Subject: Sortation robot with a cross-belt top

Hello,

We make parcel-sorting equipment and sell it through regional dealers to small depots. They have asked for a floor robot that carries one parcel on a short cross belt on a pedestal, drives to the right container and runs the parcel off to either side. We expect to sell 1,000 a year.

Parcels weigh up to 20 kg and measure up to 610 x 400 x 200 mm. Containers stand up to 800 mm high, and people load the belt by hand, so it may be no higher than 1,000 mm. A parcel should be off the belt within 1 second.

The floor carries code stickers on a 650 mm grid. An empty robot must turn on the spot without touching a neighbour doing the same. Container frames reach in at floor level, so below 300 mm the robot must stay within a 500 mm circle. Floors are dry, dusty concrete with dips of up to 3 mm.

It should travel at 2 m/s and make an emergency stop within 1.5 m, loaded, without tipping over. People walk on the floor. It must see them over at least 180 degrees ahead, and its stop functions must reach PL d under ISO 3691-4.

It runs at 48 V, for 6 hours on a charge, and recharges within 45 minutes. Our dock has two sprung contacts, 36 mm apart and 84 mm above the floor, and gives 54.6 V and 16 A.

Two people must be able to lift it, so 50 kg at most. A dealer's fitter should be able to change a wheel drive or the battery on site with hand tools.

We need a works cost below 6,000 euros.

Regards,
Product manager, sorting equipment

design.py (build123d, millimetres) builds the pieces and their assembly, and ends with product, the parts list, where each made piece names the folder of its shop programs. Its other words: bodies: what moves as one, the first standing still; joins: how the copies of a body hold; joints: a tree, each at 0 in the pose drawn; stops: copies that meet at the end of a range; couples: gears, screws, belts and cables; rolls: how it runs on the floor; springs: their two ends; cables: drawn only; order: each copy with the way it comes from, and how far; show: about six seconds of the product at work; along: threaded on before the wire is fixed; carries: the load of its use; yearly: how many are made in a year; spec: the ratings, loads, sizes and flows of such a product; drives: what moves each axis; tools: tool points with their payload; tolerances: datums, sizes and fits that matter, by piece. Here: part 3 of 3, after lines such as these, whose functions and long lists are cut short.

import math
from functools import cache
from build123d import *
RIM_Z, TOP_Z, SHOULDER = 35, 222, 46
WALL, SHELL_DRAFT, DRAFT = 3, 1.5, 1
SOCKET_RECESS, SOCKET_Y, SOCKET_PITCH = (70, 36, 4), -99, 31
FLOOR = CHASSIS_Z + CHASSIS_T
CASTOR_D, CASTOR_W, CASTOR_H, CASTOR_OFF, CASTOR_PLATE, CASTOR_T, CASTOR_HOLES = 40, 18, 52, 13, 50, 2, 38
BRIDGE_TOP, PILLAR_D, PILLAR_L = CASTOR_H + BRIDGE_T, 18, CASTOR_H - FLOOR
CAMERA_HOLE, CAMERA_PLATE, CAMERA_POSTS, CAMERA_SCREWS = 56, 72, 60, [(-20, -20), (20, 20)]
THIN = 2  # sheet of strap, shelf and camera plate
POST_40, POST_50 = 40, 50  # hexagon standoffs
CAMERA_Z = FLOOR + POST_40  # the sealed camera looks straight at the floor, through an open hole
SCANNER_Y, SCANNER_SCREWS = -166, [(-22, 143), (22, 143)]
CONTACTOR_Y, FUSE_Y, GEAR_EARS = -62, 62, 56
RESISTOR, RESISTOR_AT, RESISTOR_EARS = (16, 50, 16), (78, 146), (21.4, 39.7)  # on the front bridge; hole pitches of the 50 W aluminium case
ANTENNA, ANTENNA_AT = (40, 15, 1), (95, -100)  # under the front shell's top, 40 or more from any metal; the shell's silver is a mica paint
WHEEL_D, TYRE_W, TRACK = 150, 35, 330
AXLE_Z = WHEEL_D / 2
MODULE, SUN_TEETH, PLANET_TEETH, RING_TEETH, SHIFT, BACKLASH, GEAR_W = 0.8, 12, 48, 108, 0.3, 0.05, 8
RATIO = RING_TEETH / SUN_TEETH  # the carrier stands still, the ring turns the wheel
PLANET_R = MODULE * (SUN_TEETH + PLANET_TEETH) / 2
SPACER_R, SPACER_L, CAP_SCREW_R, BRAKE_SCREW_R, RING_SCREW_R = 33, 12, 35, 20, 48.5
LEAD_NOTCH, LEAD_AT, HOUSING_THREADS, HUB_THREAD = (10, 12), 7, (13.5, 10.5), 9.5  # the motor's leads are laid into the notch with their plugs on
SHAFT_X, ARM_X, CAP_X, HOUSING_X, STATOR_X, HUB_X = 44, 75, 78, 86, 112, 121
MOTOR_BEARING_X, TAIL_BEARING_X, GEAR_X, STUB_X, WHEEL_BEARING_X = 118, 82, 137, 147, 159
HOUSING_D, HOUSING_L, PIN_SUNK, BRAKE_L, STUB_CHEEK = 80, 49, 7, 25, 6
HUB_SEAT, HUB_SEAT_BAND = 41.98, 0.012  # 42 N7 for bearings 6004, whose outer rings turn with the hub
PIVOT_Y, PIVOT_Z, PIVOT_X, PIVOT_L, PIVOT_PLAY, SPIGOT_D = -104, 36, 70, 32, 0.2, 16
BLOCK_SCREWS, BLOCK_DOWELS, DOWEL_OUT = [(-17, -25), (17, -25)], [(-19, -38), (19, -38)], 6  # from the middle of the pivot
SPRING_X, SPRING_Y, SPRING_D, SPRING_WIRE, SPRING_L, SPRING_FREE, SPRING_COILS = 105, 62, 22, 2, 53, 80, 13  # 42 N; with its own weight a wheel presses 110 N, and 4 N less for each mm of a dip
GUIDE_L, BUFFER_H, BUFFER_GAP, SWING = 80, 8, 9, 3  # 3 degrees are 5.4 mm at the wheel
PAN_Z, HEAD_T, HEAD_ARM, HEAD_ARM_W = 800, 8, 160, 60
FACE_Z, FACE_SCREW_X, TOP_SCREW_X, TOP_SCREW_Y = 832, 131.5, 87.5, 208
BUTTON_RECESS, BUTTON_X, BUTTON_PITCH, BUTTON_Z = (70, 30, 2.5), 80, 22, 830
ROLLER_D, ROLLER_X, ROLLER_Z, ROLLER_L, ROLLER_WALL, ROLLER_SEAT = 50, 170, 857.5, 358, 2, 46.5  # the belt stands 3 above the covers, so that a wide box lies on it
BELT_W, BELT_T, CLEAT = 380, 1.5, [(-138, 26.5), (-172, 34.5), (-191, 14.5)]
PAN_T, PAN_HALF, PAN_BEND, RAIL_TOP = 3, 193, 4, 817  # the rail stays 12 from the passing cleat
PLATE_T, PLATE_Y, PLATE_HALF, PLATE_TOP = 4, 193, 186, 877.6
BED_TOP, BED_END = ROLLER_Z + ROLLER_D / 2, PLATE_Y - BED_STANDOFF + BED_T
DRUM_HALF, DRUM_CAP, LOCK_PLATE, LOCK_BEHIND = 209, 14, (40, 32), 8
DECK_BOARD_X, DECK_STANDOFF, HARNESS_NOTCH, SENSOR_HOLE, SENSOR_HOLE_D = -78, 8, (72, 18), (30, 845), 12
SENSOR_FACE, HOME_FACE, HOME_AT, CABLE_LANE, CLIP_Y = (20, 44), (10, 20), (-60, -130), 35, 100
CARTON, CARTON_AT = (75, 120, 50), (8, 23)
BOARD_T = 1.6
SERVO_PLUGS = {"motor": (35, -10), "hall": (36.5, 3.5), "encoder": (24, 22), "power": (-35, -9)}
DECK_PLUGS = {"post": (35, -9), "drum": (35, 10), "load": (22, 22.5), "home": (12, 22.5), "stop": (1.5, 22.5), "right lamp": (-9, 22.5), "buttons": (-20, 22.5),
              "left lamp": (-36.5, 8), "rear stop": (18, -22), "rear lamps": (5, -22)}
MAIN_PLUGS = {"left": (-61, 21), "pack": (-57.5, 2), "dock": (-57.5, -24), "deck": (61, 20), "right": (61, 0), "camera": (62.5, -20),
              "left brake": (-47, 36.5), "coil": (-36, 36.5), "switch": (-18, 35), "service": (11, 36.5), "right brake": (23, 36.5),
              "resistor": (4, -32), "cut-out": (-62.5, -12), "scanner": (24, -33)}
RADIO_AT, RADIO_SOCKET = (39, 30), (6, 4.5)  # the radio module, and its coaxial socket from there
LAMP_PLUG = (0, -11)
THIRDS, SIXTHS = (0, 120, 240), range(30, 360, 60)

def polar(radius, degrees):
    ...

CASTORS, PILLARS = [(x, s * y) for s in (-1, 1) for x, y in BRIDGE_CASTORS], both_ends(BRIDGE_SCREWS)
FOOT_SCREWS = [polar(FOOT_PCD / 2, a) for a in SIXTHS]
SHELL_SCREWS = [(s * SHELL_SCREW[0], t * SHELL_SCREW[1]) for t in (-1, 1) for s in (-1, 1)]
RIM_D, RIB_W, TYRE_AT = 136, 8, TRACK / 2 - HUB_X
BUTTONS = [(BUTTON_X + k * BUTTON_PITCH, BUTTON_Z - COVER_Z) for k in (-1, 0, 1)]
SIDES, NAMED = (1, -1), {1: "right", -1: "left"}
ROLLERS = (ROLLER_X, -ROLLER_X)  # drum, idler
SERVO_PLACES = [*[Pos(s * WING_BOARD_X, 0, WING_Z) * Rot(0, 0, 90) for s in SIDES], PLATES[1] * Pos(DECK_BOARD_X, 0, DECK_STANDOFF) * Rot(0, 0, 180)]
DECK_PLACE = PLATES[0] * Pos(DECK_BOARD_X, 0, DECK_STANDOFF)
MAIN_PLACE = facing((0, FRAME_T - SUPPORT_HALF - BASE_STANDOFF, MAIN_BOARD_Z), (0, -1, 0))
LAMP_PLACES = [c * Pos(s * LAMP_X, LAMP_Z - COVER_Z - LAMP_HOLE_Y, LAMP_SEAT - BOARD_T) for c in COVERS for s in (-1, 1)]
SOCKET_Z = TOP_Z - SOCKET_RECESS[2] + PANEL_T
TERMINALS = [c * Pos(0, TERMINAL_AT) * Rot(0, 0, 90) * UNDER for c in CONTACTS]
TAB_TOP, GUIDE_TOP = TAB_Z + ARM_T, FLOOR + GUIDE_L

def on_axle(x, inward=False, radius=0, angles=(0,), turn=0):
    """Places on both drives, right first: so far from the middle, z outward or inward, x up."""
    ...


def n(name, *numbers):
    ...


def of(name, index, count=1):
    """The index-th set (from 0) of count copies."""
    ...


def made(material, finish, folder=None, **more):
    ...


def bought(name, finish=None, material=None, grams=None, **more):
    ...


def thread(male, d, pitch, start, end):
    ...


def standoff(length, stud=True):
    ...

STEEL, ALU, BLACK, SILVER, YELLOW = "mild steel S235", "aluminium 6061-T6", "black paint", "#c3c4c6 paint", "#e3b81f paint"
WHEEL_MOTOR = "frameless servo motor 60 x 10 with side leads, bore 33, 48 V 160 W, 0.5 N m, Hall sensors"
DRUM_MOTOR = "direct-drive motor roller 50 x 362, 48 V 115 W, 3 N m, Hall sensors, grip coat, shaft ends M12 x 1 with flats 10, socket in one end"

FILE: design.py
BRAKE, ENCODER = "spring-applied brake 0.4 N m, 24 V, bore 6, 46 x 25", "modular optical encoder, 1024 lines, bore 6, 5 V"
CASTOR = "low swivel castor, top plate 50 x 50, 40 x 18 polyurethane, 60 kg"
STOP, PUSH = "short-body emergency stop button 16 mm, 30 mm head, twist release, 2 NC, with 4-pole socket", "short panel push button 16 mm, momentary, domed, 3 A"
BARREL = [thread(True, 16, 1, [0, 0, 0], [0, 0, -10])]

pieces = {
    "Chassis": made(STEEL, BLACK),
    "Front shell": made("ABS", SILVER),
    "Rear shell": made("ABS", SILVER),
    "Skirt": made("PP", "black plastic"),
    "Socket plate": made("aluminium 5052-H32", YELLOW),
    "Hatch plate": made("aluminium 5052-H32", "aluminium"),
    "Castor bridge": made(STEEL, "zinc steel"),
    "Post support": made(STEEL, "zinc steel"),
    "Battery pad": made("foam", "black foam"),
    "Battery strap": made(STEEL, "zinc steel"),
    "Dock block": made("acetal (POM)", "black plastic"),
    "Dock contact": made("brass C360", "nickel"),
    "Slot shelf": made(STEEL, BLACK),
    "Camera plate": made(STEEL, "zinc steel"),
    "Pivot block": made(STEEL, "zinc steel"),
    "Right swing arm": made(STEEL, "zinc steel"),
    "Left swing arm": made(STEEL, "zinc steel"),
    "Pivot tube": made(STEEL, "zinc steel"),
    "Pivot shaft": made("alloy steel 42CrMo4", "nickel"),
    "Suspension spring": made("spring steel", "blackened steel"),
    "Spring seat": made("acetal (POM)", "white plastic"),
    "Motor housing": made(ALU, "aluminium"),
    "Motor cap": made("steel C45", "blackened steel"),
    "Rotor shaft": made("alloy steel 42CrMo4", "steel"),
    "Planet pin": made("alloy steel 42CrMo4", "steel"),
    "Planet": made("alloy steel 42CrMo4", "steel"),
    "Ring gear": made("alloy steel 42CrMo4", "steel"),
    "Stub axle": made("steel C45", "steel"),
    "Wheel hub": made(ALU, "aluminium"),
    "Tyre": made("TPU", "dark grey rubber"),
    "Post foot": made(ALU, "aluminium"),
    "Post": made("aluminium 6063-T6", "aluminium"),
    "Post head": made(ALU, "aluminium"),
    "Gusset": made(ALU, "aluminium"),
    "Underpan": made("aluminium 5052-H32", "aluminium"),
    "Nip lip": made("rubber EPDM", "black rubber"),
    "End plate": made(STEEL, BLACK),
    "Slider bed": made("stainless steel 304", "stainless steel"),
    "Roller tube": made(STEEL, "zinc steel"),
    "Roller plug": made(ALU, "aluminium"),
    "Lock plate": made(STEEL, "zinc steel"),
    "Idler axle": made("steel C45", "steel"),
    "Jack block": made(STEEL, "zinc steel"),
    "End cover": made("ABS", SILVER),
    "Corner lens": made("PC", "#6ff0bb plastic"),
    "Stop plate": made("aluminium 5052-H32", YELLOW),
    "Button plate": made("aluminium 5052-H32", YELLOW),
    "Blank plate": made("aluminium 5052-H32", SILVER),
    "Bridge pillar": made(STEEL, "zinc steel"),
    **{name: made("FR4", "green") for name in ("Lamp board", "Servo board", "Main board", "Deck board")},
    **{name: bought("ISO7380 M4x10", "blackened steel") for name in ("Skirt screw", "Shell screw", "Switchgear screw")},
    **{name: bought("ISO7380 M4x8", "blackened steel") for name in ("Shelf screw", "Camera plate screw")},
    "Face screw": bought("ISO7380 M4x30", "blackened steel"),
    **{name: bought("ISO7380 M3x6") for name in ("Camera screw", "Board screw", "Encoder screw", "Resistor screw")},
    **{name: bought(size) for name, size in {
        "Bridge screw": "ISO4762 M6x40", "Castor screw": "ISO7380 M4x6", "Support screw": "ISO4762 M8x12", "Dock screw": "ISO7380 M5x20",
        "Contact nut": "ISO4032 M5", "Scanner screw": "ISO4762 M3x10", "Pivot screw": "ISO7380 M6x30", "Motor screw": "ISO4762 M4x20",
        "Brake screw": "ISO4762 M3x30", "Carrier screw": "ISO10642 M5x30", "Ring screw": "ISO4762 M4x16", "Post dowel": "ISO2338 5x12",
        "Foot screw": "ISO4762 M6x20", "Head screw": "ISO7380 M6x10", "Pan screw": "ISO7380 M4x8", "Bed screw": "ISO7380 M4x12",
        "Block screw": "ISO7380 M4x16", "Jack screw": "ISO4017 M5x30", "Jack nut": "ISO4032 M5", "Top screw": "ISO10642 M3x8",
        "Lamp screw": "TAPPING 2.9x9.5", "Base board standoff": "STANDOFF M3x10", "Deck board standoff": "STANDOFF M3x8",
        "Bridge stud": "STUD M4x15", "Strap nut": "ISO10511 M4", "Pivot dowel": "ISO2338 5x16", "Foot nut": "CLINCH M6",
        "Contact screw": "ISO10642 M4x16", "Terminal screw": "ISO7380 M5x16", "Terminal washer": "ISO7089 M5", "Lock screw": "ISO7380 M4x8", "Drum nut": "ISO4035 M12x1"}.items()},
    **{f"{name} bearing {half}": bought(f"BEARING {size}") for name, size in (("Motor", 6001), ("Tail", 608), ("Planet", 608), ("Wheel", 6004), ("Roller", 6001)) for half in ("inner", "outer")},
    "Bed standoff": bought("STANDOFF M4x14", "stainless steel", "hardened stainless steel 420"),  # the kind that clinches in stainless sheet
    "Shell standoff": standoff(POST_40),
    "Camera standoff": standoff(POST_40),
    "Shelf standoff": standoff(POST_50, False),
    "Main switch": bought("sealed key switch 16 mm, 2 poles, 60 V DC 3 A", "black plastic", "PA6", 14, threads=BARREL),
    "Service socket": bought("sealed panel socket 16 mm, 4 poles", "black plastic", "PA6", 10, threads=BARREL),
    "Dust cap": bought("tethered dust cap for 16 mm panel fittings", "black rubber", "rubber", 2),
    "Panel nut": bought("ring nut M16 x 1", "nickel", "brass C360", 2, threads=[thread(False, 16, 1, [0, 0, 0], [0, 0, 3])]),
    "Castor plate": bought(CASTOR, "zinc steel", "zinc steel", 60),
    "Castor fork": bought(CASTOR, "zinc steel", "zinc steel", 65),
    "Castor wheel": bought(CASTOR, "dark grey plastic", "polyurethane", 30),
    "Battery": bought("lithium-ion battery pack 48 V 8.4 Ah, 13S2P, 2C charge, with protection board and thermistor", "#27457a plastic", "ABS", 2500),
    "Scanner": bought("safety laser scanner PL d with two force-guided stop contacts, 270 degrees, 24 V 4 W", "black plastic", "PC", 250, threads=[thread(False, 3, 0.5, [x, -y - SCANNER_Y, 0], [x, -y - SCANNER_Y, 6]) for x, y in SCANNER_SCREWS]),
    "Camera": bought("sealed floor code camera IP65 with ring light, 24 V 3 W", "dark grey plastic", "aluminium", 110, threads=[thread(False, 3, 0.5, [x, y, 0], [x, y, 6]) for x, y in CAMERA_SCREWS]),
    "Contactor": bought("DC contactor 48 V 50 A, coil 24 V 3 W", "black plastic", "PBT", 160),
    "Fuse holder": bought("fuse holder with fuse 58 V 25 A", "dark grey plastic", "PA6", 35),
    "Pivot bush": bought("flanged composite bush 10 x 12 x 12, flange 18", "bronze", "mild steel strip with sintered bronze and PTFE lining", 4),
    "Pivot circlip": bought("shaft circlip DIN 471 10 x 1, groove 9.6 x 1.1", "blackened steel", "spring steel", 0.43),
    "Ring terminal": bought("bare ring terminal 4 mm2, M5", "tin", "copper", 1.6),
    "Terminal spring washer": bought("spring lock washer DIN 127 M5", "zinc steel", "spring steel", 0.4, flexible=True),
    "Brake resistor": bought("aluminium-cased resistor 15 ohm 50 W, 1.2 kJ pulse, with thermal cut-out 100 C", "aluminium", "aluminium", 35),
    "Antenna": bought("self-adhesive flat antenna 2.4 GHz, 40 x 15, with coaxial lead and U.FL plug", "black plastic", "glass-epoxy board", 2),
    "Hub circlip": bought("bore circlip DIN 472 42 x 1.75", "blackened steel", "spring steel", 5.4, flexible=True),
    "Axle circlip": bought("shaft circlip DIN 471 20 x 1.2, groove 19 x 1.3", "blackened steel", "spring steel", 1.3),
    "Spring guide": bought("shoulder screw 8 x 80, M6, ISO 7379, 12.9", "blackened steel", "steel", 39, threads=[thread(True, 6, 1, [0, 0, 0], [0, 0, -11])]),
    "Buffer": bought("rubber buffer ring 8 x 16 x 8", "black rubber", "rubber", 1.5),
    "Wheel stator": bought(WHEEL_MOTOR, "steel", "laminated silicon steel", 68),
    "Wheel windings": bought(WHEEL_MOTOR, "copper", "copper, potted", 70),
    "Wheel Hall board": bought(WHEEL_MOTOR, "green", "glass-epoxy board", 2.4),
    "Wheel rotor": bought(WHEEL_MOTOR, "nickel", "steel ring with neodymium magnets", 54),
    "Brake key": bought("parallel key DIN6885 A 2 x 2 x 8, steel C45", "steel", "steel C45", 0.25),
    "Brake body": bought(BRAKE, "zinc steel", STEEL, 148, threads=[thread(False, 3, 0.5, [*polar(BRAKE_SCREW_R, a + 60), BRAKE_L], [*polar(BRAKE_SCREW_R, a + 60), BRAKE_L - 6]) for a in THIRDS]),
    "Brake armature": bought(BRAKE, "grey steel", STEEL, 29),
    "Brake disc": bought(BRAKE, "black", "steel hub, aluminium disc with linings", 13),
    "Encoder case": bought(ENCODER, "black plastic", "PC", 14),
    "Encoder disc": bought(ENCODER, "aluminium", "aluminium", 2),
    "Carrier spacer": bought("steel spacer sleeve 5.3 x 10 x 12", "zinc steel", "steel", 5),
    "Wheel seal": bought("rotary shaft seal 95 x 110 x 10, type A, nbr", "black rubber", "rubber NBR", 34),
    "Grommet": bought("rubber grommet for a 40 mm hole, 3 mm panel", "black rubber", "rubber", 5),
    "Support grommet": bought("rubber grommet for a 40 mm hole, 4 mm panel", "black rubber", "rubber", 5),
    "Sensor grommet": bought("rubber grommet for a 12 mm hole, 4 mm panel", "black rubber", "rubber", 0.8),
    "Lead sleeve": bought("slit rubber cable bush for a notch 10 x 12, bore 7", "black rubber", "rubber", 1.3),
    "Cable clip": bought("self-adhesive cable clip with latch, 24 x 12 x 10", "white plastic", "PA6", 1),
    "Preload spring": bought("wave spring washer for bearing 608, 21.6 x 17.8 x 0.3, 30 N", "blackened steel", "spring steel", 0.28, flexible=True),
    "Load sensor": bought("flat capacitive load sensor, 24 V 0.3 W, self-adhesive", "dark grey plastic", "PBT", 25),
    "Home sensor": bought("flat inductive proximity sensor, flush, 24 V 0.3 W, self-adhesive", "dark grey plastic", "PBT", 12),
    "Drum stator": bought(DRUM_MOTOR, "steel", "steel shaft with wound stator", 1750, threads=[thread(True, 12, 1, [0, 0, s * DRUM_HALF], [0, 0, s * PLATE_Y]) for s in (-1, 1)]),
    "Drum shell": bought(DRUM_MOTOR, "zinc steel", "steel tube with magnets and end caps", 1500),

    "Belt": bought("endless conveyor belt 380 x 835 x 1.5, PU on polyester, low-friction back, one wave cleat, two guide strips K6, foil index tag", "#26262a rubber", "rubber", 660),
    "Stop switch": bought(STOP, "black plastic", "PA6", 9, threads=BARREL),
    "Stop button": bought(STOP, "#b81c18 plastic", "PA6", 6),
    "Push switch": bought(PUSH, "stainless steel", "stainless steel 304", 13, threads=BARREL),
    "Push button": bought(PUSH, "stainless steel", "stainless steel 304", 2.5),
    "Carton": bought("folding carton 120 x 75 x 50 with its goods", "white card", "card", 200, prop=True),
}
for name, piece in pieces.items():
    if "folder" in piece:
        piece["folder"] = name.lower().replace(" ", "_")


def put(copies, way=None, travel=40, **more):
    return {"put": copies, **({"from": list(way), "travel": travel} if way else {}), **more}


def group(name, *steps):
    return {"group": name, "steps": list(steps)}


def rings(name, index):
    return [f"{name} bearing {half}-{index}" for half in ("inner", "outer")]


def hinge(name, on, point, axis, **more):
    return {"name": name, "type": "hinge", "on": on, "moves": name, "at": list(point), "axis": list(axis), **more}


ABOVE, BELOW, FRONT, REAR, ALONG_X, ALONG_Y = (0, 0, 1), (0, 0, -1), (0, -1, 0), (0, 1, 0), (1, 0, 0), (0, 1, 0)
joins, couples, stops, springs, drives, drive_steps = [], [], [], [], [], []
bodies, joints = {"frame": ["Chassis-1"]}, []

for i, s in enumerate(SIDES):
    side, k, out, inward = NAMED[s], i + 1, (s, 0, 0), (-s, 0, 0)
    arm, wheel, rotor, plate = f"{side} suspension", f"{side} wheel", f"{side} rotor", f"{side.title()} swing arm-1"
    one = lambda *names: [f"{name}-{k}" for name in names]
    three = range(3 * i + 1, 3 * i + 4)
    bushes, clips = n("Pivot bush", k, k + 2), n("Pivot circlip", k, k + 2)  # inboard, outboard
    bodies[arm] = [
        plate, *bushes, *one("Pivot tube", "Motor housing", "Motor cap", "Wheel stator", "Wheel windings", "Wheel Hall board", "Motor bearing outer", "Tail bearing outer",
                    "Preload spring", "Lead sleeve", "Brake body", "Brake armature", "Encoder case", "Stub axle", "Axle circlip"),
        *of("Wheel bearing inner", i, 2), *of("Motor screw", i, 6),
        *[c for name in ("Brake screw", "Encoder screw", "Planet pin", "Planet bearing inner", "Carrier spacer", "Carrier screw") for c in of(name, i, 3)]]
    bodies[wheel] = [*one("Wheel hub", "Tyre", "Ring gear", "Hub circlip", "Wheel seal"), *of("Ring screw", i, 6), *of("Wheel bearing outer", i, 2)]
    bodies[rotor] = one("Rotor shaft", "Wheel rotor", "Motor bearing inner", "Tail bearing inner", "Brake key", "Brake disc", "Encoder disc")
    joints += [
        hinge(arm, "frame", (s * PIVOT_X, PIVOT_Y, PIVOT_Z), ALONG_X, range=[-SWING, SWING]),  # each wheel drops into the floor's dips by itself
        hinge(wheel, arm, (s * TRACK / 2, 0, AXLE_Z), ALONG_X),
        hinge(rotor, arm, (s * STATOR_X, 0, AXLE_Z), ALONG_X)]
    for p, place in zip(three, on_axle(GEAR_X + GEAR_W / 2, False, PLANET_R, THIRDS)[3 * i:]):
        planet = f"planet {p}"
        bodies[planet] = [f"Planet-{p}", f"Planet bearing outer-{p}"]
        joints.append(hinge(planet, arm, place.position, ALONG_X))
        couples.append({"follows": planet, "drive": wheel, "ratio": RING_TEETH / PLANET_TEETH, "between": [f"Planet-{p}", f"Ring gear-{k}"]})
        joins += [[f"Planet pin-{p}", f"Motor housing-{k}", "press"], [f"Planet bearing inner-{p}", f"Planet pin-{p}", "press"], [f"Planet bearing outer-{p}", f"Planet-{p}", "press"]]
    couples.append({"follows": rotor, "drive": f"planet {three[0]}", "ratio": -PLANET_TEETH / SUN_TEETH, "between": [f"Rotor shaft-{k}", f"Planet-{three[0]}"]})
    joins += [[*one(a, b), how] for a, b, how in (
        ("Wheel stator", "Motor housing", "glue"), ("Wheel rotor", "Rotor shaft", "glue"), ("Motor bearing inner", "Rotor shaft", "press"),
        ("Tail bearing inner", "Rotor shaft", "press"), ("Encoder disc", "Rotor shaft", "glue"),
        ("Tyre", "Wheel hub", "overmould"), ("Wheel seal", "Wheel hub", "press"), ("Hub circlip", "Wheel hub", "snap"),
        ("Axle circlip", "Stub axle", "snap"))]
    joins.append([plate, f"Pivot tube-{k}", "weld"])  # MAG fillets on both faces of the arm
    joins += [[c, f"Spring guide-{k}", "press"] for c in n("Buffer", k, k + 2)] + [[c, f"Pivot tube-{k}", "press"] for c in bushes] + [[c, f"Pivot shaft-{k}", "snap"] for c in clips]
    joins += [[c, f"Pivot block-{k}", "press"] for c in of("Pivot dowel", i, 2)] + [[c, f"Wheel hub-{k}", "press"] for c in of("Wheel bearing outer", i, 2)]
    stops += [{"joint": arm, "at": -SWING, "between": [plate, f"Buffer-{k}"]}, {"joint": arm, "at": SWING, "between": [plate, f"Buffer-{k + 2}"]}]
    springs.append({"copy": f"Suspension spring-{k}", "from": [arm, [s * SPRING_X, SPRING_Y, TAB_TOP]], "to": ["frame", [s * SPRING_X, SPRING_Y, TAB_TOP + SPRING_L]]})
    # 0.5 N m rated and 1.4 peak, through 9:1 at 94 %; 2 m/s are 255 rpm at the wheel and 2,290 at the motor.
    # The controller keeps starts and stops to 1.5 m/s2 (3.6 N m, laden) and reverses only to dock, at 0.3 m/s.
    # The brakes give 51 N a tyre, which then presses 93 N: an emergency stop takes 0.9 m empty and 1.3 m laden.
    drives.append({"joint": wheel, "by": one("Wheel stator", "Wheel rotor"), "rated": round(0.5 * RATIO * 0.94, 1), "peak": round(1.4 * RATIO * 0.94, 1), "speed": 1530, "brake": True})
    drive_steps += [
        group(f"{side} block", put(one("Pivot block")), put(of("Pivot dowel", i, 2), BELOW)),
        group(f"{side} arm", put([plate]), put(one("Pivot tube"), inward, 60), put(bushes[:1], inward), put(bushes[1:], out),
              put([f"@{side} block"], FRONT), put(one("Pivot shaft"), out, 70), put(clips[:1], inward), put(clips[1:], out)),
        group(f"{side} shaft", put(one("Rotor shaft")), put(one("Wheel rotor"), inward, 80), put(rings("Motor", k), out), put(rings("Tail", k), inward, 60), put(one("Brake key"), ABOVE)),
        *[group(f"planet {p}", put([f"Planet-{p}"]), put(rings("Planet", p), out)) for p in three],
        # The tyre is injection-moulded over the hub
        group(f"{side} hub", put(one("Wheel hub")), put(one("Tyre"), in_place="poured"), put(rings("Wheel", 2 * k), inward, 70), put(rings("Wheel", 2 * k - 1), inward, 70),
              put(one("Hub circlip"), inward, 50), put(one("Ring gear"), inward), put(of("Ring screw", i, 6), inward), put(one("Wheel seal"), inward)),
        group(f"{side} drive", put(one("Motor housing")), put(one("Wheel stator", "Wheel windings", "Wheel Hall board"), inward), put([f"@{side} shaft"], inward, 70),
              put(one("Lead sleeve"), inward), put(one("Preload spring"), inward, 60), put(one("Motor cap"), inward, 60), put(of("Planet pin", i, 3), out), *[put([f"@planet {p}"], out) for p in three],
              put(of("Carrier spacer", i, 3), out), put(one("Stub axle"), out), put(of("Carrier screw", i, 3), out), put([f"@{side} hub"], out, 80),
              put(one("Axle circlip"), out), put([f"@{side} arm"], inward, 90), put(of("Motor screw", i, 6), inward),
              put(one("Brake body", "Brake armature", "Brake disc"), inward, 50), put(of("Brake screw", i, 3), inward, 50),
              put(one("Encoder case", "Encoder disc"), inward), put(of("Encoder screw", i, 3), inward)),
        # A whole drive slides in sideways with its fork, and drops onto the dowels' holes; it comes out the same way.
        put([f"@{side} drive"], path=[[0, 0, DOWEL_OUT + 1], [s * 180, 0, 0]]), put(of("Pivot screw", i, 2), ABOVE)]

for k, (x, y) in enumerate(CASTORS, 1):
    bodies[f"castor {k}"], bodies[f"castor wheel {k}"] = [f"Castor fork-{k}"], [f"Castor wheel-{k}"]
    joints += [hinge(f"castor {k}", "frame", (x, y, CASTOR_H - 5), ABOVE), hinge(f"castor wheel {k}", f"castor {k}", (x, y + CASTOR_OFF, CASTOR_D / 2), ALONG_X)]

bodies["belt drum"], bodies["belt idler"] = ["Drum shell-1"], ["Roller tube-1", *n("Roller plug", 1, 2), *n("Roller bearing outer", 1, 2)]
joints += [hinge(name, "frame", (x, 0, ROLLER_Z), ALONG_Y) for name, x in zip(("belt drum", "belt idler"), ROLLERS)]
joins += [j for k in (1, 2) for j in ([f"Roller plug-{k}", "Roller tube-1", "press"], [f"Roller bearing outer-{k}", f"Roller plug-{k}", "press"])]
bodies["carton"] = ["Carton-1"]
joints.append({"name": "carton", "type": "slide", "on": "frame", "moves": "carton", "at": [*CARTON_AT, BED_TOP + BELT_T], "axis": list(ALONG_X), "range": [0, 150], "loose": True})
couples.append({"follows": "belt idler", "drive": "belt drum", "between": ["Roller tube-1", "Drum shell-1"], "belt": "Belt-1"})
# The belt's back slides on the stainless bed at a friction of 0.2: 20 kg need 1.1 N m, and coast to rest at 1.8 m/s2 when the drum is cut off.
# Its current limit keeps the belt's pull to 50 N (44 N m), and to 90 N in the half second of the start; the gyro stops the drum at half a degree of heel.
drives.append({"joint": "belt drum", "by": ["Drum stator-1", "Drum shell-1"], "rated": 3, "peak": 4, "speed": 2160, "brake": False})  # 1 m/s

# The screws of drives, castors and post go in with thread-locker, and the gears run in grease; neither is listed
joins += [
    ["Load sensor-1", "Slider bed-1", "glue"], ["Home sensor-1", "Slider bed-1", "glue"], *[[c, "Underpan-1", "glue"] for c in n("Nip lip", 1, 2)],
    ["Hatch plate-1", "Rear shell-1", "glue"], ["Antenna-1", "Front shell-1", "glue"], ["Blank plate-1", "End cover-2", "glue"], ["Battery pad-1", "Battery strap-1", "glue"],
    ["Battery pad-2", "Castor bridge-2", "glue"], ["Battery pad-3", "Castor bridge-2", "glue"], ["Sensor grommet-1", "End plate-1", "snap"],
    *[[c, "Post support-1", "press"] for c in n("Post dowel", 1, 2)], *[[c, "Post head-1", "press"] for c in n("Post dowel", 3, 4)],
    ["Grommet-1", "Underpan-1", "snap"], ["Support grommet-1", "Post support-1", "snap"],
    ["Dust cap-1", "Main switch-1", "press"], ["Dust cap-2", "Service socket-1", "press"],
    ["Post-1", "Post foot-1", "weld"], ["Post-1", "Post head-1", "weld"],  # TIG fillets
    *[[c, other, "weld"] for c in of("Gusset", 0, 4) for other in ("Post-1", "Post head-1")],
    *[[c, "Slider bed-1", "press"] for c in of("Bed standoff", 0, 8)],
    *[[c, "Post support-1", "press"] for c in of("Base board standoff", 0, 12) + of("Foot nut", 0, 6)],
    *[[c, f"Castor bridge-{i + 1}", "press"] for i in (0, 1) for c in of("Bridge stud", i, 2)],
    *[[c, "Underpan-1", "glue"] for c in of("Cable clip", 0, 4)], ["Cable clip-5", "Slider bed-1", "glue"],
    *[[c, f"End plate-{i + 1}", "press"] for i in (0, 1) for c in of("Deck board standoff", i, 4)],
    *[[c, f"End cover-{i + 1}", "glue"] for i in (0, 1) for c in of("Corner lens", i, 2)],
]


def bridge_steps(i):
    castors = [put([f"Castor {part}-{k}" for part in ("plate", "fork", "wheel")], BELOW) for k in range(3 * i + 1, 3 * i + 4)]
    return [put([f"Castor bridge-{i + 1}"]), put(of("Bridge stud", i, 2), BELOW), *castors, put(of("Castor screw", i, 12), BELOW, 60)]


def plate_steps(i, out):
    inward = tuple(-v for v in out)
    return group(f"plate {i + 1}", put([f"End plate-{i + 1}"]), put(of("Deck board standoff", i, 4), inward), put([f"Jack block-{i + 1}"], out), put(of("Block screw", i, 2), out),
                 *([] if i else [put(["Sensor grommet-1"], out)]))


def cover_steps(i, out):
    inward, k = tuple(-v for v in out), i + 1
    buttons = [put(["Button plate-1"], out), *[put([f"Push switch-{b}", f"Push button-{b}"], out) for b in (1, 2, 3)], put(n("Panel nut", 5, 6, 7), inward)]
    return group(f"cover {k}", put([f"End cover-{k}"]), put(of("Corner lens", i, 2), out), put([f"Stop plate-{k}"], out), put([f"Stop switch-{k}", f"Stop button-{k}"], out, 50),
                 put([f"Panel nut-{k + 2}"], inward), *([put(["Blank plate-1"], out)] if i else buttons), put(of("Lamp board", i, 2), inward), put(of("Lamp screw", i, 4), inward))


order = [
    put(["Chassis-1"]), put(of("Camera standoff", 0, 4), ABOVE, 100),
    group("camera", put(["Camera plate-1"]), put(["Camera-1"], ABOVE), put(n("Camera screw", 1, 2), BELOW)),
    put(["@camera"], ABOVE, 100), put(of("Camera plate screw", 0, 4), ABOVE), put(["Contactor-1", "Fuse holder-1"], ABOVE, 120), put(of("Switchgear screw", 0, 4), ABOVE),
    group("support", put(["Post support-1"]), put(n("Post dowel", 1, 2), ABOVE), put(of("Base board standoff", 0, 8), BELOW), put(of("Base board standoff", 2, 4), REAR),
          put(of("Foot nut", 0, 6), BELOW), put(["Support grommet-1"], ABOVE), put(n("Servo board", 1, 2), ABOVE), put(of("Board screw", 0, 8), ABOVE)),
    put(["@support"], ABOVE, 160), put(of("Support screw", 0, 6), ABOVE),
    *drive_steps,
    put(n("Buffer", 1, 2), REAR, 20), put(n("Suspension spring", 1, 2), ABOVE),
    put(n("Buffer", 3, 4), ABOVE, 60), put(n("Spring seat", 1, 2), ABOVE, 60), put(n("Spring guide", 1, 2), ABOVE, 100),
    group("front bridge", *bridge_steps(0), put(["Scanner-1"], ABOVE), put(n("Scanner screw", 1, 2), BELOW), put(["Brake resistor-1"], ABOVE), put(n("Resistor screw", 1, 2), ABOVE)),
    group("dock", put(["Dock block-1"]), put(n("Dock contact", 1, 2), REAR), put(of("Contact screw", 0, 4), REAR), put(n("Terminal screw", 1, 2), REAR),
          *[put(n(name, 1, 2), FRONT) for name in ("Ring terminal", "Terminal washer", "Terminal spring washer", "Contact nut")]),
    group("rear bridge", *bridge_steps(1), put(["@dock"], ABOVE, 80), put(n("Dock screw", 1, 2), BELOW)),
    put(of("Bridge pillar", 0, 8), ABOVE), put(["@front bridge"], ABOVE, 200), put(["@rear bridge"], ABOVE, 200), put(of("Bridge screw", 0, 8), ABOVE),
    put(["Skirt-1"], FRONT, 240), put(["Skirt-2"], REAR, 240), put(of("Skirt screw", 0, 8), ABOVE),
    put(["Main board-1"], path=[[0, -4, 0], [0, 0, 130]]), put(of("Board screw", 2, 4), FRONT, 15),
    put(n("Shelf standoff", 1, 2), ABOVE), put(["Slot shelf-1"], ABOVE, 80), put(n("Shelf screw", 1, 2), ABOVE),
    group("strap", put(["Battery strap-1"]), put(["Battery pad-1"], BELOW, 110)),
    put(n("Battery pad", 2, 3), ABOVE), put(["Battery-1"], ABOVE, 130), put(["@strap"], ABOVE, 130), put(n("Strap nut", 1, 2), ABOVE),
    group("post", put(["Post-1"]), put(["Post foot-1"], BELOW), put(["Post head-1"], ABOVE),
          *[put([f"Gusset-{k}"], (*[round(v) for v in polar(1, 90 * (k - 1))], 0), 120) for k in (1, 2, 3, 4)], put(n("Post dowel", 3, 4), ABOVE)),
    put(["@post"], ABOVE), *[put([f"Foot screw-{k}"], path=[[0, 0, 25], [2 * x, 2 * y, 0]]) for k, (x, y) in enumerate(FOOT_SCREWS, 1)],
    *[put([f"Shell standoff-{k}"], path=[[0, 0, 16], [0, 12 * y, 0]]) for k, (x, y) in enumerate(SHELL_SCREWS, 1)],
    put(["Underpan-1"], ABOVE), put(["Grommet-1"], ABOVE), put(of("Head screw", 0, 8), ABOVE), put(of("Cable clip", 0, 4), ABOVE), put(n("Nip lip", 1, 2), ABOVE),
    *[group(f"plug {k}", put([f"Roller plug-{k}"]), put(rings("Roller", k), way)) for k, way in ((1, REAR), (2, FRONT))],
    group("idler", put(["Idler axle-1"]), put(["Roller tube-1"], FRONT, 420), put(["@plug 1"], FRONT), put(["@plug 2"], REAR)),
    plate_steps(0, FRONT), plate_steps(1, REAR),
    group("bed", put(["Slider bed-1"]), put(of("Bed standoff", 0, 4), REAR), put(of("Bed standoff", 1, 4), FRONT), put(["Load sensor-1", "Home sensor-1", "Cable clip-5"], BELOW)),
    # The rollers go into the slack belt and are spread between its guide strips; the bed passes between the strips, and is lifted.
    group("conveyor", put(["Belt-1"]), put(["Drum stator-1", "Drum shell-1"], path=[[-60, 0, 0], [0, -420, 0]]), put(["@idler"], path=[[60, 0, 0], [0, -420, 0]]),
          put(["@bed"], path=[[0, 0, -6], [0, -400, 0]]), put(["@plate 2"], REAR), put(of("Bed screw", 1, 4), REAR), put(["@plate 1"], FRONT), put(of("Bed screw", 0, 4), FRONT),
          *[put(copies, way) for i, way in enumerate((FRONT, REAR)) for copies in (of("Lock plate", i), of("Lock screw", i, 2), of("Drum nut", i))],
          *[put([f"{name}-{k}"], path=[[back, 0, 0], [0, out, 0]]) for name, back in (("Jack nut", 3), ("Jack screw", 28)) for k, out in ((1, -40), (2, 40))],
          put(["Deck board-1"], FRONT), put(of("Board screw", 3, 4), FRONT), put(["Servo board-3"], REAR), put(of("Board screw", 4, 4), REAR)),
    put(["@conveyor"], ABOVE, 60), put(of("Pan screw", 0, 8), BELOW),
    cover_steps(0, FRONT), cover_steps(1, REAR), put(["@cover 1"], FRONT, 50), put(["@cover 2"], REAR, 50),
    put(n("Face screw", 1, 2), FRONT), put(n("Face screw", 3, 4), REAR), put(of("Top screw", 0, 4), ABOVE),
    group("rear shell", put(["Rear shell-1"]), put(["Hatch plate-1"], ABOVE)),
    group("front shell", put(["Front shell-1"]), put(["Socket plate-1"], ABOVE), put(["Main switch-1", "Service socket-1"], ABOVE), put(n("Panel nut", 1, 2), BELOW), put(n("Dust cap", 1, 2), ABOVE),
          put(["Antenna-1"], BELOW)),
    put(["@rear shell"], path=[[0, 0, 12], [0, 240, 0]]), put(["@front shell"], path=[[0, 0, 12], [0, -240, 0]]), put(of("Shell screw", 0, 4), ABOVE),
    put(["Carton-1"], ABOVE),
]


def plug(place, where):
    return tuple((place * Pos(*where, BOARD_T + 3)).position)


def cable(d, colour, *points, arm=None):
    """A cable through points on the frame; with arm, its last two points ride on that body."""
    spots = [Vector(p) for p in points]
    ways = [((p - spots[max(k - 1, 0)]).normalized() if k else Vector()) + ((spots[k + 1] - p).normalized() if k + 1 < len(spots) else Vector()) for k, p in enumerate(spots)]
    through = [[arm if arm and k >= len(spots) - 2 else "frame", list(p), list(way.normalized())] for k, (p, way) in enumerate(zip(spots, ways))]
    return {"d": d, "finish": f"{colour} plastic", "through": through}


MAIN, DECK = {k: plug(MAIN_PLACE, p) for k, p in MAIN_PLUGS.items()}, {k: plug(DECK_PLACE, p) for k, p in DECK_PLUGS.items()}
SERVO = [{k: plug(place, p) for k, p in SERVO_PLUGS.items()} for place in SERVO_PLACES]
LAMP = [plug(place, LAMP_PLUG) for place in LAMP_PLACES]
FUSE_IN, FUSE_OUT, RELAY_IN, RELAY_OUT = (-12, FUSE_Y, FLOOR + 28), (12, FUSE_Y, FLOOR + 28), (12, CONTACTOR_Y, FLOOR + 48), (-12, CONTACTOR_Y, FLOOR + 48)
DOCK_RUN = [(-62, 193, 146), (-96, 174, 136), (-114, 125, 122), (-116, 60, 120), (-116, -50, 116), (-108, -88, 96), (-85, -104, 86)]
LUGS = [tuple((t * Pos(15, 0, 2.45)).position) for t in TERMINALS]
RESISTOR_ENDS = [(-RESISTOR_AT[0], s * (RESISTOR[1] / 2 + 10) - RESISTOR_AT[1], BRIDGE_TOP + RESISTOR[2] / 2) for s in (1, -1)]
CUT_OUT = (-RESISTOR_AT[0], 10 - RESISTOR_AT[1], BRIDGE_TOP + RESISTOR[2] + 2)
RADIO = plug(MAIN_PLACE * Pos(RADIO_AT), RADIO_SOCKET)
LAMP_RUN = [(143, -221, 818), (147, -221, 808), (156, -221, 804), (165.5, -221, 808)]
DRUM_RUN = [(x, y, ROLLER_Z) for x, y in ((143, 215), (156, 221), (166.5, 218), (ROLLER_X, DRUM_HALF), (ROLLER_X, DRUM_HALF - 7))]
STOP_RUN = [(-24, 212, 860), (-8, 206, 855), (0, 199, 845), (0, 196, FACE_Z + 4)]  # into the rear switch's socket
SENSOR_RUN = [(10, -160, 862), (25, -180, 847), (SENSOR_HOLE[0] - 1, -194, SENSOR_HOLE[1]), (26, -204, 849), (10, -211, 862), (-30, -215, 868)]
KEY_LOOP = [(-20, -104, 165), (-40, -118, 178), (-85, -128, 176), (-108, -142, 170), (-92, -162, 168), (-55, -165, 170), (-24, -142, 172), (-16, -110, 176), (-SOCKET_PITCH / 2, SOCKET_Y - 1, 186)]
LANE_Z = PAN_Z + PAN_T + 4.6  # in the clips, well under the cleat's way back
PAN_RUN = [(-24, -207, 817), (-13, -200, 811), (-14, -180, 810), *[(-CABLE_LANE, y, LANE_Z) for y in (-CLIP_Y - 20, -CLIP_Y + 20, CLIP_Y - 20, CLIP_Y + 20)], (-14, 165, 810)]

# Rails: 48 V pack, 8.4 Ah, 25 A fuse. The drive bus (48 V, 20 A peak) comes through the contactor, and is fused again on the main board: 10 A a wheel, 7 A for the deck.
#   The controller precharges it through a PTC before the contactor closes. A chopper burns what would lift it over 58 V in the brake resistor, behind a 1.5 A fuse. Pack and dock wires are 12 AWG, in Mega-Fit plugs.
#   The dock feeds 54.6 V, 16 A to the pack's side of the contactor, through back-to-back FETs on the main board. It never reaches the drive bus with the contactor open.
#   The logic supply (48 V, 1.2 A) comes from the pack through a 2 A fuse and the main switch (20 AWG, Micro-Fit), or from the dock, so that a flat or switched-off robot charges.
#   24 V, 2 A and 3.3 V, 0.5 A are made on the main board; each servo board makes its 5 V and 3.3 V from that 24 V, and keeps its counts through a stop.
#   SAFE (24 V, 0.7 A) feeds the brakes and, as 12 V, the gate drivers of all three servo boards.
# Stop channel A: 24 V through the first contact of both stop buttons, the scanner's first contact and the main switch's second pole. It feeds the contactor's coil, by way of the resistor's cut-out.
# Stop channel B: ground through the buttons' and the scanner's second contacts.
#   Either channel alone opens the contactor, takes SAFE away and applies both brakes, without the controller. That watches both, and tests their switches before each start.
# Wheel motors (5.5 A, 15 A peak), Hall sensors and encoders: servo boards 1 and 2, each by a cable and a plug of its own. Brakes (24 V, 0.3 A): main board, a cable each.
# Drum motor (3.5 A, 4.7 A peak) and its Hall sensors: servo board 3, by a lead that plugs into the shaft's end; its power and CAN bus climb the post and pass the deck board.
# Lamps, push buttons, load sensor and the belt's home sensor: deck board, a plug each. Camera, scanner, antenna and service socket: main board, one cable each. There is no fan.
# The leads to the front shell and the end covers have service loops, so that these are plugged in while they stand off.
cables = [
    cable(3.5, "red", (-86, 110, 143), (-98, 108, 143), (-108, 88, 142), (-96, 66, 138), (-60, 62, 126), (-22, 62, 92), (-12, 62, 68), FUSE_IN),
    cable(3.5, "black", (-86, 110, 129), (-96, 108, 129), (-109, 88, 129), (-110, 40, 129), (-110, -66, 126), (-100, -95, 114), (-80, -104, 109), MAIN["pack"]),
    cable(3.5, "red", FUSE_OUT, (12, 62, 78), (12, 48, 106), (12, 0, 116), (12, -44, 110), (12, -62, 88), RELAY_IN),
    cable(3.5, "red", RELAY_OUT, (-13, -62, 92), (-34, -60, 120), (-70, -60, 128), (-94, -76, 124), (-94, -98, 118), (-78, -105, 115), MAIN["pack"]),
    cable(3.5, "red", FUSE_OUT, (8, 60, 80), (-10, 40, 112), (-45, -20, 134), (-80, -58, 138), (-98, -80, 130), (-96, -103, 118), (-78, -109, 111), MAIN["pack"]),
    cable(3.5, "red", LUGS[1], (-22, 203, 139), (-36, 201, 147), *DOCK_RUN, MAIN["dock"]),
    cable(3.5, "black", LUGS[0], (15, 203, 141), (-2, 202, 152), (-32, 200, 153), *[(x, y, z + 5) for x, y, z in DOCK_RUN], MAIN["dock"]),
    cable(3, "grey", MAIN["coil"], (-43, -102, 157), (-66, -101, 162), (-84, -90, 155), (-82, -68, 148), (-52, -52, 124), (-24, -50, 90), (-18, -50, FLOOR + 42)),
    cable(2, "white", MAIN["resistor"], (2, -116, 79), (-12, -123, 80), (-40, -121, 72), (-64, -113, 66), RESISTOR_ENDS[0]),
    cable(2, "white", MAIN["resistor"], (2, -118, 81), (-14, -127, 83), (-38, -132, 81), (-50, -158, 78), (-59, -178, 72), (-69, -183, 68), RESISTOR_ENDS[1]),
    cable(3, "yellow", MAIN["cut-out"], (-75, -104, 98), (-83, -112, 94), (-82, -121, 84), (-78, -129, 77), CUT_OUT),
    cable(1.2, "black", RADIO, (47, -110, 149), (60, -135, 154), (90, -155, 155), (125, -135, 158), (145, -100, 176), (140, -68, 198), (112, -62, 210), (97, -76, 216),
          (ANTENNA_AT[0], ANTENNA_AT[1] + ANTENNA[1] / 2, TOP_Z - WALL - 0.7)),
    cable(4, "black", MAIN["switch"], *KEY_LOOP, (-SOCKET_PITCH / 2, SOCKET_Y, SOCKET_Z - 22)),
    cable(4, "grey", MAIN["service"], *[(-x, y, z) for x, y, z in KEY_LOOP], (SOCKET_PITCH / 2, SOCKET_Y, SOCKET_Z - 22)),
    cable(4, "grey", MAIN["scanner"], (22, -120, 78), (20, SCANNER_Y + 30, 80)),
    cable(4, "grey", MAIN["camera"], (80, -102.6, 92), (95, -88, 103), (86, -64, 118), (50, -38, 124), (18, -16, 114), (10, -10, CAMERA_Z + THIN + 24)),
    cable(7, "black", MAIN["deck"], (80, -102.6, 130), (98, -94, 130), (104, -77, 131), (97, -61, 132), (80, -49, 132), (40, -28, 132), (12, -8, 140), (0, 0, 166), (0, 0, 230), (0, 0, 740),
          (0, 2, 786), (1, -6, 805), (8, -28, 812), (CABLE_LANE - 4, -CLIP_Y + 25, LANE_Z + 0.4), (CABLE_LANE - 3, -CLIP_Y - 15, LANE_Z), (25, -165, 811), (18, -192, 810), (0, -205, 813), (-24, -205.6, 824), DECK["post"]),
    cable(5, "black", DECK["drum"], (-24, -206, 850), (-2, -210, 853), (22, -211, 851), (36, -210, 836), (32, -206, 817), (30, -186, 810),
          *[(CABLE_LANE + 3.5, y, LANE_Z) for y in (-CLIP_Y - 25, -CLIP_Y + 25, CLIP_Y - 25, CLIP_Y + 12)], (20, 150, 812), (-16, 168, 814), (-29, 188, 811), (-32, 206, 817), (-36, 210, 836), (-22, 211, 851), (2, 210, 853), (24, 206, 849), SERVO[2]["power"]),
    cable(3.5, "orange", SERVO[2]["motor"], (128, 207, 850), *[(x, y, z + 1.1) for x, y, z in DRUM_RUN]),
    cable(2, "grey", SERVO[2]["hall"], (121, 207, 838), (128, 211, 846), *[(x, y, z - 1.8) for x, y, z in DRUM_RUN]),
    cable(3, "yellow", DECK["stop"], (-77, -214, 861), (-86, -220, 850), (-78, -222, 832), (-56, -222, 830), (-42, -220, 848), *[(x, -y, z) for x, y, z in STOP_RUN]),
    *[cable(2, "grey", DECK["buttons"], (-95, -216, 864), (-60, -221, 872), (-10, -216, 870), (x - 40, -210, 868), (x - 8, -208, 854), (x, -208, BUTTON_Z + 7)) for x, _ in BUTTONS],
    cable(4, "grey", DECK["right lamp"], (-84, -216, 863), (-55, -222, 866), (0, -221, 864), (50, -219, 853), (85, -219, 866), (118, -218, 859), (138, -220, 847), *LAMP_RUN, LAMP[1]),
    cable(4, "grey", DECK["left lamp"], (-124, -211, 847), (-126, -220, 860), (-108, -222, 862), (-100, -222, 840), (-112, -221, 812), (-140, -221, 805), *[(-x, y, z) for x, y, z in LAMP_RUN[2:]], LAMP[0]),
    cable(2, "black", (0, -SENSOR_FACE[1] / 2 - 6, BED_TOP - 5.5), (0, -CLIP_Y - 15, BED_TOP - 6.5), *SENSOR_RUN, (-52, -214, 864), DECK["load"]),
    cable(2, "black", (HOME_AT[0] + HOME_FACE[0] / 2 + 6, HOME_AT[1], BED_TOP - 5.5), (-20, -138, 872), *[(x + 2, y, z + 1) for x, y, z in SENSOR_RUN], (-62, -215, 865), DECK["home"]),
    cable(3, "yellow", DECK["rear stop"], (-48, -215, 817), *PAN_RUN, (-5, 190, 809), (-12, 205, 812), (-34, 217, 814), (-62, 220, 824), (-74, 220, 846), (-54, 218, 862), *STOP_RUN),
    cable(4, "grey", DECK["rear lamps"], (-62, -217, 814), *[(x + 4, y, z) for x, y, z in PAN_RUN], (4, 188, 807), (16, 206, 806), (45, 218, 806), (80, 221, 826), (112, 221, 808), (152, 221, 804), (165, 221, 808), LAMP[2]),
    cable(4, "grey", DECK["rear lamps"], (-62, -219, 812), *[(x - 4, y, z) for x, y, z in PAN_RUN], (-16, 188, 807), (-26, 206, 806), (-55, 214, 806), (-88, 216, 826), (-116, 219, 808), (-152, 221, 804), (-165, 221, 808), LAMP[3]),
]
for s, servo in zip(SIDES, SERVO):
    (x, _, z), port, brake, arm = servo["motor"], MAIN[NAMED[s]], MAIN[f"{NAMED[s]} brake"], f"{NAMED[s]} suspension"
    feed, hall, encoder = (servo[name][0] for name in ("power", "hall", "encoder"))
    cables += [
        cable(6, "black", port, (s * 84, -103, port[2] + 1), (s * 118, -103, port[2] / 2 + 73), (feed - 2 * s, -92, 158), (feed, -68, z - 2), (feed, -48, z), servo["power"]),
        cable(4.5, "orange", servo["motor"], (x, 52, z), (x - 3 * s, 72, z - 11), (s * 117, 74, 148), (s * 100, 50, 146), (s * 92, 14, 146), (s * 92, 1, 130),
              *[(s * (HOUSING_X + LEAD_AT - 1.2), 0, AXLE_Z + up) for up in (42, 27)], arm=arm),
        cable(2.4, "black", servo["hall"], (hall, 50, z - 1), (hall - 4 * s, 67, z - 12), (s * 116, 70, 150), (s * 103, 46, 148), (s * 96, 14, 146), (s * 96, 1, 130),
              *[(s * (HOUSING_X + LEAD_AT + 2.3), 0, AXLE_Z + up) for up in (42, 27.5)], arm=arm),
        cable(3.5, "grey", servo["encoder"], (encoder, 28, z + 10), (encoder, 44, z + 12), (encoder - 2 * s, 62, z + 2), (encoder - 8 * s, 78, z - 13), (s * 96, 76, 148), (s * 68, 50, 136), (s * 48, 14, 122),
              (s * 45, 0, AXLE_Z + 28), (s * 45, 0, AXLE_Z + 16), arm=arm),
        cable(3, "red", brake, (brake[0] + 8 * s, -107, 156), (s * 72, -107, 158), (s * 92, -93, 152), (s * 90, -62, 148), (s * 73, -28, 141), (s * 63, -7, 126), (s * 62, 0, AXLE_Z + 35), (s * 62, 0, AXLE_Z + 23), arm=arm),
    ]

RUN, UNLOAD = 600, 150
product = {
    "name": "Pedestal sortation robot with cross-belt top",
    "yearly": 1000,
    "pieces": pieces,
    "bodies": bodies,
    "joins": joins,
    "joints": joints,
    "stops": stops,
    "couples": couples,
    "springs": springs,
    "drives": drives,
    "tools": [{"on": "Belt-1", "at": [0, 0, BED_TOP + BELT_T], "payload_kg": 20}],
    "rolls": {"along": list(FRONT), "wheels": [["right wheel", "Tyre-1"], ["left wheel", "Tyre-2"], *[[f"castor wheel {k}", f"Castor wheel-{k}"] for k in range(1, len(CASTORS) + 1)]]},
    "carries": [{"on": ["Slider bed-1"], "newtons": 200}],
    "cables": cables,
    "order": order,
    "tolerances": {"Wheel hub": {"features": [{"at": [HUB_SEAT / 2, 0, TYRE_AT], "size": [-HUB_SEAT_BAND, HUB_SEAT_BAND]}]}},
    "show": [
        {"light": True, "seconds": 0.5},
        {"move": {"roll": RUN}, "seconds": 2},
        {"move": {"belt drum": math.degrees(UNLOAD / (ROLLER_D / 2 + BELT_T)), "carton": UNLOAD}, "seconds": 1.2},
        {"move": {"belt drum": 0, "carton": 0}, "seconds": 1.2},
        {"move": {"roll": 0}, "seconds": 2},
    ],
    "spec": {"grams": 40000, "size": [400, None, None], "volts": 48, "run_hours": 6},
}
